Kick-off: liquid cold plate for one GPU module

Our server customers' next accelerator modules run too hot for air. They need a direct liquid cold plate that clamps onto one module, eight to a baseboard. Plan for 20,000 a year at a works cost of 85 euros or less.

**Heat.** The chip gives 1,000 W over 48 x 40 mm. Keep its face below 85 °C with coolant entering at 40 °C. Two regulator banks, 14 x 36 mm, sit 57 mm either side of centre, 0.4 mm above the chip face. Each gives 45 W; allow 25 K at most between them and the plate.

**Loop.** 25% propylene glycol, 1.5 l/min, 3.5 bar; the other wetted metals are copper and stainless steel. Limits: 0.35 bar drop, 1.5 m/s in any passage. The body must be rated for 15 bar.

**Hoses.** The loop's swivel elbows plug in from above, 32 mm apart on the long centre line. They need bores of 10, 9.4 and 7 mm and a DIN 7993 B 10 snap ring. A hose may pull 40 N sideways, 20 mm above the body. Port rims may stand 18 mm above the chip face.

**Module.** Four sprung M3.5 screws on 83 x 66.2 mm give 110 N each when their springs sit 10.5 mm (±0.2) above the chip face. At least 375 N must reach the chip, through a face flat within 0.02 mm. The board lies 3 mm below the chip face and has two 3.2 mm holes, 84 mm apart, 15 mm off centre. The plate must not seat when turned round.

**Shroud.** The existing one stands on a rim of 150 x 77 mm. Its clips, 3.5 mm wide, pass the long edges at the middle and 60 mm either side.

**Mass.** 750 g at most.

We have machining, turning, presswork, fin making, furnaces, welding and leak testing in house, and suppliers for castings, extrusions, forgings, mouldings, plating and die-cut sheet.

# The design

**Where the 45 K go**

The flow of 1.5 l/min is 25 cm³/s and carries about 100 W/K. The chip and both regulator banks give 1,090 W, so the coolant warms by 11 K. That leaves 34 K for the liquid film, the metal and the joint to the chip.

The other load cases are pressure, 440 N of clamping and the hose pull. I size the walls for the full 15 bar.

**Fins finer than a cutter can make**

Milled slots 1 mm wide with 1 mm webs would give 22 channels over the chip. At 2.5 mm deep they offer 6,600 mm² and a film of about 1,500 W/m²K, or 10 W/K. That costs 100 K.

Skived fins do far better: 89 of them, 0.15 thick, 2.5 high and 50 long, at 0.5 pitch. The 88 channels are 0.35 wide. Their film is about 5,000 W/m²K over some 18,000 mm² of effective surface, which gives 90 W/K and costs 11 K. The fins are cut from the floor's own metal, so no joint lies between them and the floor. The 2 mm floor costs 3 K.

A finer pitch would add surface, but the fin tips are to be brazed, and filler wicks into narrow channels. I accept 0.5.

All wetted pieces are copper. Aluminium would be cheaper, but it would corrode in a copper loop.

**Coldest liquid to the middle**

Flow from end to end through the fins would meet the drop limit, but one end of the chip would get all the warmed liquid. I feed the middle and let the flow part towards both ends. This halves the path and the speed, and the chip's centre gets the coldest liquid.

The ducts must then lie above the fins. A closed cooler with a separate milled manifold on top would be about 10.5 thick: 2 of floor, 2.5 of fins and a 1.5 lid, plus 1.5 each for the manifold's floor, duct and roof. With a chip pad of 0.2 and sockets 7.5 high, the port rims would stand 18.2 above the chip, over the limit. Instead, a 0.5 copper sheet closes the channels, and the ducts are milled into the cover above it. The cover is 6.5 thick, and the whole body 8.05.

The sheet has a slot 0.8 wide across all the channels. It is kept narrow so that its own loss evens out the flow; the 0.35 bar allowed leaves room for that.

The feed duct is 1.5 high. One branch 8 wide would run at 25/(8 x 1.5) = 2.1 m/s, which is too fast. One duct 16 wide would stress its 1.5 roof to 1.5 x 16²/(2 x 1.5²) = 85 MPa, and copper yields at about 60 after the furnace. So the feed forks into two branches of 8, round an island that ties the roof to the sheet. The return duct is 10 wide, and its roof sees 33 MPa by the same sum.

**Fins that hold the body shut**

A screwed and gasketed base would leave a 2 mm floor free over 59 x 53. At 15 bar that floor would see over 300 MPa. I therefore braze everything in one vacuum cycle: base to cover, fin tips to sheet, sheet to cover. Each fin then works as a tie, at 1.5 x 0.35/0.15 = 3.5 MPa. The braze land round the wet room is 3.75 wide.

The price is two hidden joints. Pocket step, fin height and sheet each vary by 0.02, so the 0.05 left for filler can vary by 0.06. Fin tips and braze land are cut in one set-up to hold that.

**Ports with a broad foot**

Milling the sockets in one piece with the cover would need bar twice as thick, most of it turned into chips, and the cost aim rules that out. Separate copper sockets are turned from bar. Brass would lose its zinc in the furnace.

Each socket has a spigot in a 9 mm hole and a lobed foot, 16 long, let 0.4 into the cover. At the outlet the lobes reach 3 mm past the duct on both sides, so hose pull goes into solid copper. The throat guides the elbow's nose, and a groove under the rim takes the snap ring. Thrust on the 9.4 bore is 104 N at 15 bar.

**Clamping without copper ears**

Ears on the cover would be the simplest answer, but the copper leaves the furnace soft. An ear 2.3 thick and about 9.2 wide, with a lever of 4.8, sees 110 x 4.8/(9.2 x 2.3²/6) = 65 MPa if one side carries it all. That leaves soft copper no margin. Rails and ears in copper would also add about 90 g and use up the mass limit.

A separate frame in die-cast aluminium A380 yields at about 160 MPa. Casting makes its ledge, slopes, seats and holes in one shot, where milling would take many passes on each of 20,000 pieces. The rails are 3.5 thick and the ears are sunk to 2.3, which puts the springs 0.2 + 1.55 + 6.5 + 2.3 = 10.55 above the chip. A 1 mm ledge carries the shroud, with ramps for its clips.

Two cast pips locate the frame. Four DIN 7984 M3 x 8 screws hold it, 4.5 deep in the copper and outside the wet room.

**Regulators, chip joint and the key**

The cover's solid ends reach over the regulators. A firm pad that pushes back with 0.1 MPa would take 101 N from the springs and leave only 339 N. I choose a ceramic-filled silicone putty of 6 W/mK, 1.5 thick, which relaxes to about 0.02 MPa and takes 20 N.

On the chip goes a bought phase-change pad, 0.2 thick, which flows to about 0.05.

Two ISO 2338 3 x 12 pins stand 8 below the cover and enter the board by 3.25. They sit 15 off centre. Turned round, the plate stands on them, 3.25 too high.

**Making and assembly**

The cover is sawn from flat bar and milled on both faces. The base is blanked and skived. The sheet is stamped in one stroke.

1. Lay the sheet and then the base into the cover's underside with filler foil, and set the sockets on top.
2. Braze in vacuum.
3. Cap the ports, then skim the contact face, ream and tap from below.
4. Flush, passivate, and test for leaks, flow and proof pressure.
5. Press in the pins, screw on the frame, stick on the pads.

**Check against the brief**

- Chip below 85 °C: to be tested. The sum gives about 70 °C, and the high 70s before the chip pad has flowed.
- Regulators, 25 K: met by calculation. 45 W through 1.35 of putty costs 20 K at first, and 18 K once the chip pad has flowed.
- Drop, 0.35 bar: to be tested; estimated at 0.05.
- Speed, 1.5 m/s: met. The worst mean is about 1.15, just off the inlet throat, where the fork is 14.5 wide.
- Rated pressure, 15 bar: to be tested. The weak spot is the roof at the inlet, where the socket's inner lobe only just reaches the island. I estimate 36 MPa there at 15 bar.
- Hose pull, 40 N: to be tested; estimated below 30 MPa.
- Elbow fit: met, with bores of 10, 9.4 and 7, 32 apart.
- Port rims, 18 mm: met, 15.75.
- Spring seats, 10.5 ±0.2: met at nominal sizes, 10.55 falling to 10.4 as the chip pad flows. That leaves only 0.1 for the tolerances of body and frame, so it is to be measured on the first plates.
- 375 N on the chip: 420 N once the putty has relaxed, less in the first hours; to be tested.
- Flatness, 0.02: to be measured after the proof test.
- Can't seat turned round: met.
- Shroud rim: met, 150 x 76.8 over the rails and 76 at the ends; the ramps for the clips are 4 wide.
- Mass, 750 g: met, about 660 g (69 cm³ of copper at 8.94, plus 40 g of frame and 8 g of small parts).
- Cost, 85 euros: not costed. Separate sockets, the stamped sheet and the cast frame serve it.

One trade-off stays with the user: to change an elbow's O-ring, the loop must be drained.

design.py (build123d, millimetres) builds the pieces and their assembly, and ends with product, the parts list, where each made piece names the folder of its shop programs. Its other words: joins: how the copies of a body hold; order: each copy with the way it comes from, and how far; prop: only held or worked on; part_of: the larger machine; carries: the load of its use; yearly: how many are made in a year; spec: the ratings, loads, sizes and flows of such a product; tools: tool points with their payload.

FILE: design.py
"""GPU direct liquid cold plate: a brazed copper body with skived split-flow fins under a die-cast stiffener frame."""
from math import atan2, degrees, hypot, radians, tan

from build123d import *


# Outline that cover and frame share
LENGTH, WIDTH, CORNER_R = 150, 76, 1.8
NOTCH_X0, NOTCH_X1, NOTCH_Y, NOTCH_R = 36.7, 52.6, 28.2, 4.5  # room for the module's sprung screws
CORNER_HOLE = (71.6, 34.2)
SCREWS = [(x, y) for x in (-60.7, 57.8) for y in (-25.5, 25.5)]
SCREW_D, SCREW_L, HEAD_D, HEAD_H, KEY_AF, KEY_SOCKET = 3, 8, 5.5, 2, 2, 1.5

COVER_T, PORT_X, PORT_D = 6.5, 16, 9
COVER_HOLE_D, COVER_HOLE_SINK = 4, 5
RELIEF, RELIEF_H = 8, 1.5  # step under the corner hole, its length
LABEL_X, LABEL_D, LABEL_DEPTH = -33, 14, 0.4
CODE_X, CODE_W, CODE_H, MARK_ARM, MARK_W, MARK_DEPTH = 48.8, 8.6, 10, 2.2, 0.4, 0.2
ARROW_Y, ARROW_L, ARROW_W, ARROW_HEAD = 9.7, 4.6, 1.8, 3.4
SEAT_L, SEAT_W, SEAT_R, SEAT_DEPTH = 67, 61, 7.5, 0.4  # recess for the fin base
ROOM_L, ROOM_W, POCKET_R = 59, 53, 3.5  # wet room: the fins and a gallery round them
FEED_W, HEADER_L, RETURN_W, DUCT_H = 8, 48, 10, 1.5  # ducts above the flow sheet
INLET_D, BRANCH_Y, ISLAND_R = 11, 11, 1  # the feed forks round an island that ties its roof to the sheet
PINS, PIN_D, PIN_L, PIN_IN = [(-42, 15), (42, 15)], 3, 12, 4  # ISO 2338 guide pins, off centre as a key; 3 into the board before the die is touched
PIN_HOLE_D, PIN_HOLE_DEPTH = 2.98, 4.2
FOOT_DEPTH, FOOT_PLAY = 0.4, 0.1  # a lobed recess sets each socket's angle for the braze; play a side
SPIGOT_PLAY, SPIGOT_LEAD = 0.1, 0.2  # play on the diameter, for the filler
PIP_Y, PIP_D, PIP_H, PIP_PLAY = 32, 3.8, 1.5, 0.2  # two pips under the frame set its ears true to the guide pins
PIP_HOLE_DEPTH, PIP_SLOT = 2, 0.6  # the far pip's hole is longer by this, for the casting's scatter
PLAY = 0.25  # a side, of the stamped pieces in their seats

# Fin base and flow sheet
FLOOR_T, FIN_T, FIN_H, FIN_L, FINS = 2, 0.15, 2.5, 50, 89
FIN_PITCH = 0.5  # wide enough that the filler at the brazed tips leaves the channels open
FIELD_W = (FINS - 1) * FIN_PITCH + FIN_T
LAND_STEP, STEP_MARGIN = 0.05, 0.3  # the braze land is cut below the fins' root, with their tips; the step stops the filler
LAND_T = FLOOR_T - LAND_STEP
BASE_L, BASE_W, BASE_R = SEAT_L - 2 * PLAY, SEAT_W - 2 * PLAY, SEAT_R - PLAY
SHEET_L, SHEET_W, SHEET_R, SHEET_T = ROOM_L - 2 * PLAY, ROOM_W - 2 * PLAY, POCKET_R - PLAY, 0.5
SLOT_L, SLOT_W, OUTLET_R = 44.5, 0.8, 1  # the inlet slot crosses every channel, and is narrow so that they share the flow evenly
FOIL = 0.025  # braze gap on each side of the sheet; pocket step, fin height and sheet each hold 0.02
ROOM_H = SEAT_DEPTH + LAND_STEP + FIN_H + SHEET_T + 2 * FOIL

# Port socket, for the loop's swivel elbow. The elbow's nose is guided in the throat and its collar in the rim and the seal bore;
# an O-ring 7 x 1.5 on the nose lies between collar and shoulder. A snap ring over the collar keeps it, and is picked out at the notches.
# Elbow, O-ring and snap ring come with the loop
SOCKET_D, SOCKET_H, RIM_FLATS = 13, 7.5, 12
LOBE_L, LOBE_W, LOBE_R, LOBE_H, LOBE_BLEND = 16, 11, 3.6, 6, 2.2
GROOVE_W, GROOVE_DEPTH = 2.5, 0.3
RIM_BORE, RIM_DEPTH, SEAL_D, SEAL_DEPTH, THROAT_D = 10, 1.8, 9.4, 5.4, 7
MOUTH_BREAK, THROAT_BREAK, LEAD_ANGLE = 0.3, 0.2, 20
RING_GROOVE_D, RING_GROOVE_W, LIP_T = 10.8, 0.9, 0.7  # under the rim, for a round-wire snap ring DIN 7993 B 10; cut square
KEY_W, KEY_REACH, KEY_R, KEY_DEPTH = 3, 5.9, 0.8, LIP_T + RING_GROOVE_W
SPIGOT_L = COVER_T - ROOM_H - DUCT_H  # through the cover's roof

# Frame
FRAME_T, LEDGE_T, RAIL_WIDTH, EDGE_BREAK = 3.5, 1, 76.8, 0.3
DRAFT = 3  # on walls and cast holes
WINDOW_L, WINDOW_W = 132.5, 49.5
EAR_X, EAR_Y, EAR_D = 41.5, 33.1, 4.8  # to the module's four mounting screws
EAR_T, EAR_END, EAR_ROOT_R, EAR_SEAT_R, EAR_FLARE_R = 2.3, 45.6, 2, 4, 2
CREASE_Y, SIDE_SLOPE, CREASE_X, END_SLOPE = 32.3, 10, 71, 33
FACET_X, FACET_SLOPE = -63.3, 6
DECK_L, DECK_W, DECK_R, BAY_L, POST_X = 147.6, 74, 1, 43, 54.8  # the deck stands back from the shroud's ledge
CUTBACK_X, CUTBACK_Y, CORNER_SEAT_R = 68.5, -23.7, 7.5
EAR_SEAT_LEAN, CORNER_SEAT_LEAN = 35, 45
RAMP_X, RAMP_W, RAMP_LAND = 60, 4, 0.3  # mirrored on the far side
CLIP_X, CLIP_D, CLEAR_D, FRAME_HOLE_D = 32, 3.3, 4, 5  # cast holes, at the underside

# Interface pads and the GPU module under them
DIE_L, DIE_W, DIE_PAD_T = 48, 40, 0.2
GAP_X, GAP_L, GAP_W, GAP_T, GAP_R = 57, 14, 36, 1.5, 2
GPU_SIDE, SUBSTRATE_T, GPU_H = 55, 2, 3
REGULATOR_H = 3.4  # 45 W a bank; it sinks 10% into its pad, and 20% once the die pad has flowed
BOARD_L, BOARD_W, BOARD_T, BOARD_HOLE_D = 130, 38, 3.5, 3.2

BASE_Z = BOARD_T + GPU_H + DIE_PAD_T
COVER_Z = BASE_Z + LAND_T - SEAT_DEPTH
TOP_Z = COVER_Z + COVER_T
LOW = (Align.CENTER, Align.CENTER, Align.MIN)
HIGH = (Align.CENTER, Align.CENTER, Align.MAX)


def outline(notch_x, notch_r, middle_width):
    """The plan with its four notches; notch_x and notch_r are those of a notch's inner side."""
    corners = [(notch_x, middle_width / 2, CORNER_R), (notch_x, NOTCH_Y, notch_r), (NOTCH_X1, NOTCH_Y, NOTCH_R),
               (NOTCH_X1, WIDTH / 2, CORNER_R), (LENGTH / 2, WIDTH / 2, CORNER_R)]
    corners += [(x, -y, r) for x, y, r in reversed(corners)]
    corners += [(-x, y, r) for x, y, r in reversed(corners)]
    with BuildSketch(mode=Mode.PRIVATE) as plan:
        Polygon(*[(x, y) for x, y, r in reversed(corners)], align=None)
        for x, y, r in corners:
            fillet(plan.vertices().sort_by_distance((x, y, 0))[0], r)
    return plan.sketch


def ducts():
    """The forked feed from the inlet to a header over the middle of the fins, and the return across the outlet."""
    with BuildSketch(mode=Mode.PRIVATE) as plan:
        SlotOverall(HEADER_L, FEED_W, rotation=90)
        for y in -BRANCH_Y, BRANCH_Y:
            with Locations((-PORT_X / 2, y / 2)):
                Rectangle(hypot(PORT_X, y), FEED_W, rotation=degrees(atan2(y, PORT_X)))
        with Locations((-PORT_X, 0)):
            Circle(INLET_D / 2)
        fillet(plan.face().inner_wires()[0].vertices(), ISLAND_R)
        with Locations((PORT_X, 0)):
            RectangleRounded(RETURN_W, ROOM_W, POCKET_R)
    return plan.sketch


def pip_holes():
    with BuildSketch(mode=Mode.PRIVATE) as plan:
        with Locations((0, -PIP_Y)):
            Circle((PIP_D + PIP_PLAY) / 2)
        with Locations((0, PIP_Y)):
            SlotCenterToCenter(PIP_SLOT, PIP_D + PIP_PLAY, rotation=90)
    return plan.sketch


def arrows():
    """One points into the inlet, the other away from the outlet."""
    neck = (ARROW_L - ARROW_HEAD) / 2
    half = [(ARROW_W / 2, -ARROW_L / 2), (ARROW_W / 2, neck), (ARROW_HEAD / 2, neck)]
    with BuildSketch(mode=Mode.PRIVATE) as plan:
        with Locations(Location((-PORT_X, ARROW_Y), 180), (PORT_X, ARROW_Y)):
            Polygon(*half, (0, ARROW_L / 2), *[(-x, y) for x, y in reversed(half)], align=None)
    return plan.sketch


def code_marks():
    """Centre lines of the two corner marks."""
    x, y = -CODE_W / 2, CODE_H / 2
    return [[(CODE_X + s * u, s * v) for u, v in ((x, y - MARK_ARM), (x, y), (x + MARK_ARM, y))] for s in (1, -1)]


def make_cover():
    with BuildPart() as cover:
        extrude(outline(NOTCH_X0, NOTCH_R, WIDTH), COVER_T)
        with BuildSketch(), Locations((LENGTH / 2, WIDTH / 2)):
            RectangleRounded(2 * RELIEF, 2 * RELIEF, POCKET_R)
        extrude(amount=RELIEF_H, mode=Mode.SUBTRACT)
        with BuildSketch():
            RectangleRounded(SEAT_L, SEAT_W, SEAT_R)
        extrude(amount=SEAT_DEPTH, mode=Mode.SUBTRACT)
        with BuildSketch():
            RectangleRounded(ROOM_L, ROOM_W, POCKET_R)
        extrude(amount=ROOM_H, mode=Mode.SUBTRACT)
        extrude(ducts(), ROOM_H + DUCT_H, mode=Mode.SUBTRACT)
        with Locations(*PINS):
            Cylinder(PIN_HOLE_D / 2, PIN_HOLE_DEPTH, align=LOW, mode=Mode.SUBTRACT)
        top = Plane.XY.offset(COVER_T)
        with BuildSketch(top), GridLocations(2 * PORT_X, 0, 2, 1):
            add(lobes())
            offset(amount=FOOT_PLAY)
        extrude(amount=-FOOT_DEPTH, mode=Mode.SUBTRACT)
        extrude(top * pip_holes(), -PIP_HOLE_DEPTH, mode=Mode.SUBTRACT)
        with Locations(top):
            with GridLocations(2 * PORT_X, 0, 2, 1):
                Hole(PORT_D / 2)
            with Locations(*SCREWS):
                Hole(SCREW_D / 2)  # tapped M3
            with Locations(CORNER_HOLE):
                CounterSinkHole(COVER_HOLE_D / 2, COVER_HOLE_SINK / 2, counter_sink_angle=90)
            with Locations((LABEL_X, 0)):
                Hole(LABEL_D / 2, LABEL_DEPTH)
        with BuildSketch(top):
            add(arrows())
            for a, corner, b in code_marks():
                for end in a, b:
                    SlotArc(Edge.make_line(corner, end), MARK_W)
        extrude(amount=-MARK_DEPTH, mode=Mode.SUBTRACT)
    return cover.part


def make_fin_base():
    with BuildPart() as base:
        with BuildSketch():
            RectangleRounded(BASE_L, BASE_W, BASE_R)
        extrude(amount=LAND_T)
        Box(FIN_L + 2 * STEP_MARGIN, FIELD_W + 2 * STEP_MARGIN, FLOOR_T, align=LOW)
        with Locations((0, 0, FLOOR_T)), GridLocations(0, FIN_PITCH, 1, FINS):
            Box(FIN_L, FIN_T, FIN_H, align=LOW)
    return base.part


def make_flow_sheet():
    """Symmetric, so that it works whichever way it is laid in: two outlets open into the return, the other two lie blind under the roof."""
    with BuildPart() as sheet:
        with BuildSketch() as plan:
            RectangleRounded(SHEET_L, SHEET_W, SHEET_R)
            with GridLocations(2 * PORT_X, ROOM_W, 2, 2):
                Rectangle(RETURN_W, ROOM_W - FIELD_W, mode=Mode.SUBTRACT)  # outlets over the side galleries
            fillet(plan.vertices().filter_by(lambda v: abs(v.X) < SHEET_L / 2 - SHEET_R - OUTLET_R), OUTLET_R)
            SlotOverall(SLOT_L, SLOT_W, rotation=90, mode=Mode.SUBTRACT)  # inlet across the fins
        extrude(amount=SHEET_T)
    return sheet.part


def lobes():
    with BuildSketch(mode=Mode.PRIVATE) as plan:
        RectangleRounded(LOBE_L, LOBE_W, LOBE_R)
        Circle(SOCKET_D / 2)
        fillet(plan.vertices().filter_by(lambda v: abs(Vector(v).length - SOCKET_D / 2) < 0.001 and abs(v.Y) > 1), LOBE_BLEND)
    return plan.sketch


def rim():
    with BuildSketch(mode=Mode.PRIVATE) as plan:
        Circle(SOCKET_D / 2)
        Rectangle(RIM_FLATS, LOBE_L, mode=Mode.INTERSECT)
    return plan.sketch


def bore():
    """The socket's inside as (radius, height), from the rim down."""
    step, shoulder = SOCKET_H - RIM_DEPTH, SOCKET_H - SEAL_DEPTH
    lead_in = (RIM_BORE - SEAL_D) / 2 / tan(radians(LEAD_ANGLE))
    return [(RIM_BORE / 2 + MOUTH_BREAK, SOCKET_H), (RIM_BORE / 2, SOCKET_H - MOUTH_BREAK), (RIM_BORE / 2, step),
            (SEAL_D / 2, step - lead_in), (SEAL_D / 2, shoulder),
            (THROAT_D / 2 + THROAT_BREAK, shoulder), (THROAT_D / 2, shoulder - THROAT_BREAK), (THROAT_D / 2, -SPIGOT_L)]


def make_socket():
    with BuildPart() as socket:
        extrude(Pos(Z=-FOOT_DEPTH) * lobes(), FOOT_DEPTH + SOCKET_H)
        with BuildSketch(Plane.XY.offset(LOBE_H)):
            Circle(LOBE_L)
            add(rim(), mode=Mode.SUBTRACT)
        extrude(amount=SOCKET_H, mode=Mode.SUBTRACT)
        with Locations((0, 0, LOBE_H)), GridLocations((LOBE_L + RIM_FLATS) / 2, 0, 2, 1):
            Box((LOBE_L - RIM_FLATS) / 2, GROOVE_W, GROOVE_DEPTH, align=HIGH, mode=Mode.SUBTRACT)
        Cylinder((PORT_D - SPIGOT_PLAY) / 2, SPIGOT_L, align=HIGH)
        chamfer(socket.edges().sort_by(Axis.Z)[0], SPIGOT_LEAD)
        with BuildSketch(Plane.XZ):
            Polygon((0, SOCKET_H), *bore(), (0, -SPIGOT_L), align=None)
        revolve(axis=Axis.Z, mode=Mode.SUBTRACT)
        with Locations((0, 0, SOCKET_H - LIP_T)):
            Cylinder(RING_GROOVE_D / 2, RING_GROOVE_W, align=HIGH, mode=Mode.SUBTRACT)
        with BuildSketch(Plane.XY.offset(SOCKET_H)):
            for angle in 45, -45:
                RectangleRounded(2 * KEY_REACH, KEY_W, KEY_R, rotation=angle)
        extrude(amount=-KEY_DEPTH, mode=Mode.SUBTRACT)
    return socket.part


def falling(x, y, along_x, along_y):
    """A plane through (x, y) of the frame's top that falls by these slopes."""
    return Plane((x, y, FRAME_T), z_dir=(along_x, along_y, 1))


def drafted(plan, z, angle):
    """A plan raised from z to above the frame's top; its walls lean in by angle."""
    with BuildPart(mode=Mode.PRIVATE) as body:
        extrude(plan, FRAME_T - z + 0.5)
        draft(body.faces().sort_by(Axis.Z)[1:-1], Plane.XY, angle)
    return Pos(Z=z) * body.part


def sunk_seat(x, y, z, radius, lean, flare=0):
    """Room round the hole at (x, y) from z up, open toward +x and +y, its walls leaning out; a flare blends it into the rail's edge."""
    with BuildSketch(mode=Mode.PRIVATE) as floor:
        with Locations((x - radius, y - radius)):
            Rectangle(radius + 6, radius + 8, align=Align.MIN)
        fillet(floor.vertices().sort_by_distance((0, 0, 0))[0], radius)
        if flare:
            mouth = (x - radius, RAIL_WIDTH / 2 + EDGE_BREAK, 0)
            with Locations(mouth):
                Rectangle(2 * flare, flare, align=(Align.MAX, Align.MIN))
            fillet(floor.vertices().sort_by_distance(mouth)[0], flare)
    return drafted(floor.sketch, z, -lean)


def pips():
    with BuildPart(mode=Mode.PRIVATE) as pair:
        with BuildSketch(), GridLocations(0, 2 * PIP_Y, 1, 2):
            Circle(PIP_D / 2)
        extrude(amount=-PIP_H, taper=DRAFT)
        chamfer(pair.edges().group_by(Axis.Z)[0], EDGE_BREAK)
    return pair.part


def frame_cores():
    """The window and the cast holes. They widen downward, so that the casting stays on the ejector half."""
    with BuildSketch(mode=Mode.PRIVATE) as plan:
        SlotOverall(WINDOW_L, WINDOW_W)
        with GridLocations(2 * EAR_X, 2 * EAR_Y, 2, 2):
            Circle(EAR_D / 2)
        with GridLocations(2 * CLIP_X, 2 * CREASE_Y, 2, 2):
            Circle(CLIP_D / 2)
        with Locations(*SCREWS):
            Circle(CLEAR_D / 2)
        with Locations(CORNER_HOLE):
            Circle(FRAME_HOLE_D / 2)
    return [drafted(face, 0, DRAFT) for face in plan.faces()]


def frame_outside():
    with BuildPart() as frame:
        add(drafted(outline(EAR_END, EAR_ROOT_R, RAIL_WIDTH), 0, DRAFT))
        split(bisect_by=Plane.XY.offset(FRAME_T), keep=Keep.BOTTOM)

        # the ledge on which the shroud sits, and the cut-back corner
        with BuildSketch(mode=Mode.PRIVATE) as ledge:
            Rectangle(LENGTH + 10, WIDTH + 10)
            Rectangle(DECK_L, DECK_W, mode=Mode.SUBTRACT)
            with GridLocations(POST_X + BAY_L / 2, 0, 2, 1):
                Rectangle(POST_X - BAY_L / 2, WIDTH + 4, mode=Mode.SUBTRACT)
            with Locations((CUTBACK_X, CUTBACK_Y)):
                Rectangle(10, 15, align=(Align.MIN, Align.MAX))
            fillet(ledge.vertices().filter_by_position(Axis.Y, -DECK_W / 2, DECK_W / 2), DECK_R)
        add(drafted(ledge.sketch, LEDGE_T, -DRAFT), mode=Mode.SUBTRACT)

        # sloping sides and ends, and the facet of one corner
        side, end, facet = tan(radians(SIDE_SLOPE)), tan(radians(END_SLOPE)), tan(radians(FACET_SLOPE)) / 2**0.5
        for s in 1, -1:
            split(bisect_by=falling(0, s * CREASE_Y, 0, s * side), keep=Keep.BOTTOM)
            split(bisect_by=falling(s * CREASE_X, 0, s * end, 0), keep=Keep.BOTTOM)
        walls = frame.faces().filter_by(lambda f: abs(f.bounding_box().min.Z - LEDGE_T) < 0.01)
        chamfer(walls.edges().filter_by(lambda e: e.bounding_box().min.Z > LEDGE_T + 0.1), EDGE_BREAK)
        for across in facet, side - facet:
            split(bisect_by=falling(FACET_X, CREASE_Y, -facet, across), keep=Keep.BOTTOM)

        # seats of the ears and of the corner hole
        ear = sunk_seat(EAR_X, EAR_Y, EAR_T, EAR_SEAT_R, EAR_SEAT_LEAN, EAR_FLARE_R)
        ear += ear.mirror(Plane.XZ)
        add([ear, ear.mirror(Plane.YZ), sunk_seat(*CORNER_HOLE, LEDGE_T, CORNER_SEAT_R, CORNER_SEAT_LEAN)], mode=Mode.SUBTRACT)

        # ramps that lead the shroud's clips over the ledge
        for x, width in (-RAMP_X, WIDTH), (0, RAIL_WIDTH), (RAMP_X, WIDTH):
            with BuildSketch(Plane.YZ.offset(x)):
                Polygon((DECK_W / 2, LEDGE_T), (width / 2, RAMP_LAND), (width / 2, LEDGE_T), align=None)
                mirror(about=Plane.YZ)
            extrude(amount=RAMP_W / 2, both=True, mode=Mode.SUBTRACT)
    return frame.part


def make_frame():
    with BuildPart() as frame:
        add([frame_outside(), pips()])
        add(frame_cores(), mode=Mode.SUBTRACT)
    return frame.part


def make_screw():
    with BuildPart() as screw:
        Cylinder(HEAD_D / 2, HEAD_H, align=LOW)
        chamfer(screw.edges().sort_by(Axis.Z)[-1], 0.2)
        Cylinder(SCREW_D / 2, SCREW_L, align=HIGH)
        with BuildSketch(Plane.XY.offset(HEAD_H)):
            RegularPolygon(KEY_AF / 2, 6, major_radius=False)
        extrude(amount=-KEY_SOCKET, mode=Mode.SUBTRACT)
    return screw.part


def make_pin():
    with BuildPart() as pin:
        Cylinder(PIN_D / 2, PIN_L, align=LOW)
        chamfer(pin.edges().filter_by(GeomType.CIRCLE), 0.3)
    return pin.part


def make_gap_pad():
    with BuildPart() as pad:
        with BuildSketch():
            RectangleRounded(GAP_L, GAP_W, GAP_R)
        extrude(amount=GAP_T)
    return pad.part


def make_die_pad():
    with BuildPart() as pad:
        Box(DIE_L, DIE_W, DIE_PAD_T, align=LOW)
    return pad.part


def make_gpu():
    with BuildPart() as gpu:
        Box(BOARD_L, BOARD_W, BOARD_T, align=LOW)
        Box(GPU_SIDE, GPU_SIDE, BOARD_T + SUBSTRATE_T, align=LOW)
        Box(DIE_L, DIE_W, BOARD_T + GPU_H, align=LOW)
        with GridLocations(2 * GAP_X, 0, 2, 1):
            Box(GAP_L, GAP_W, BOARD_T + REGULATOR_H, align=LOW)
        with Locations(*PINS):
            Hole(BOARD_HOLE_D / 2)
    return gpu.part


if __name__ == "__main__":
    socket, screw, pin, gap_pad = make_socket(), make_screw(), make_pin(), make_gap_pad()
    assembly = Compound(children=[
        Location((0, 0, COVER_Z)) * make_cover(),  # Cover-1
        Location((0, 0, BASE_Z)) * make_fin_base(),  # Fin base-1
        Location((0, 0, BASE_Z + FLOOR_T + FIN_H + FOIL)) * make_flow_sheet(),  # Flow sheet-1
        *[Location((x, 0, TOP_Z)) * socket for x in (-PORT_X, PORT_X)],  # Port socket
        Location((0, 0, TOP_Z)) * make_frame(),  # Frame-1
        *[Location((x, y, TOP_Z + FRAME_T)) * screw for x, y in SCREWS],  # Frame screw
        *[Location((x, y, COVER_Z + PIN_IN - PIN_L)) * pin for x, y in PINS],  # Guide pin
        *[Location((x, 0, COVER_Z - GAP_T)) * gap_pad for x in (-GAP_X, GAP_X)],  # Gap pad
        Location((0, 0, BOARD_T + GPU_H)) * make_die_pad(),  # Die pad-1
        Location((0, 0, 0)) * make_gpu(),  # GPU package-1
    ])

EAR_NEWTONS = 110  # from each of the module's sprung screws; the gap pads take 20 of the sum, which leaves 0.22 MPa on the die
UP, DOWN = [0, 0, 1], [0, 0, -1]
SOCKETS, GUIDE_PINS, GAP_PADS = ([f"{name}-{n}" for n in (1, 2)] for name in ("Port socket", "Guide pin", "Gap pad"))
product = {
    "name": "GPU direct liquid cold plate",
    "yearly": 20000,
    "part_of": "liquid-cooled GPU server",

    "pieces": {
        "Cover": {"folder": "cover", "material": "copper", "finish": "copper",
                  "threads": [{"male": False, "d": SCREW_D, "pitch": 0.5, "from": [x, y, COVER_T], "to": [x, y, 0]} for x, y in SCREWS]},
        "Fin base": {"folder": "fin_base", "material": "copper", "finish": "copper"},
        "Flow sheet": {"folder": "flow_sheet", "material": "copper", "finish": "copper"},
        "Port socket": {"folder": "port_socket", "material": "copper", "finish": "copper"},
        "Frame": {"folder": "frame", "material": "aluminium A380", "finish": "#a9aeae paint"},
        "Gap pad": {"folder": "gap_pad", "material": "silicone", "finish": "light blue rubber"},
        "Frame screw": {"bought": "DIN 7984 M3x8 low-head socket screw, A2, with locking patch", "material": "stainless steel 304", "finish": "stainless steel", "grams": 0.7,
                        "threads": [{"male": True, "d": SCREW_D, "pitch": 0.5, "from": [0, 0, 0], "to": [0, 0, -SCREW_L]}]},
        "Guide pin": {"bought": f"ISO2338 {PIN_D}x{PIN_L}", "material": "stainless steel 303", "finish": "stainless steel"},
        "Die pad": {"bought": "phase-change thermal pad 48 x 40 x 0.2, 8.5 W/mK", "finish": "grey rubber", "grams": 1},
        "GPU package": {"bought": "GPU chip 1000 W", "prop": True, "finish": "dark green plastic", "grams": 60},
    },
    "joins": [
        # one vacuum braze; the filler foil in the joints is no piece of its own
        ["Fin base-1", "Cover-1", "braze"], ["Flow sheet-1", "Cover-1", "braze"], ["Fin base-1", "Flow sheet-1", "braze"],
        *[[name, "Cover-1", "braze"] for name in SOCKETS],
        *[[name, "Cover-1", "press"] for name in GUIDE_PINS],
        *[[name, "Cover-1", "glue"] for name in GAP_PADS], ["Die pad-1", "Fin base-1", "glue"],
        # in service the module's four sprung screws, which aren't part of the plate, clamp it onto the chip
        ["Die pad-1", "GPU package-1", "rests"],
    ],
    "order": [
        {"group": "brazed body", "steps": [
            {"put": ["Cover-1"]},
            {"put": ["Flow sheet-1"], "from": DOWN, "travel": 10},
            {"put": ["Fin base-1"], "from": DOWN, "travel": 10},
            {"put": SOCKETS, "from": UP, "travel": 10}]},
        {"put": ["@brazed body"]},
        {"put": GUIDE_PINS, "from": DOWN, "travel": 10},
        {"put": ["Frame-1"], "from": UP, "travel": 15},
        {"put": [f"Frame screw-{n}" for n in (1, 2, 3, 4)], "from": UP, "travel": 15},
        {"put": GAP_PADS, "from": DOWN, "travel": 10},
        {"put": ["Die pad-1"], "from": DOWN, "travel": 10},
        {"put": ["GPU package-1"], "from": DOWN, "travel": 10},
    ],
    "carries": [{"on": ["Frame-1"], "newtons": 4 * EAR_NEWTONS}],  # the sum of the four ear loads below; it acts at the ears only
    "spec": {
        "size": [LENGTH, RAIL_WIDTH, None], "grams": 660, "watts": 1000,
        "mates": [],  # the patterns of ears and pins, and the sockets, follow no public standard
        "loop": {"of": "PG25", "lpm": 1.5, "bar": 3.5, "inlet": 40, "drop_bar": 0.35},  # the drop that the loop allows; the plate takes about 0.05
        "flows": [{"of": "PG25", "bar": 3.5, "lpm": 1.5,
                   "in": [-PORT_X, 0, TOP_Z + SOCKET_H / 2], "out": [PORT_X, 0, TOP_Z + SOCKET_H / 2]}],
        "swap": {"pull": UP, "grip": "Frame-1", "tools": True},  # after the module's four screws are undone; the elbows come off once their snap rings are out
        "loads": [{"in": "Cover-1", "bar": 15},  # the brazed body's rating; the loop runs lower
                  *[{"on": "Frame-1", "newtons": EAR_NEWTONS, "way": DOWN, "at": [x, y, TOP_Z + EAR_T]} for x in (-EAR_X, EAR_X) for y in (-EAR_Y, EAR_Y)]],
    },
}
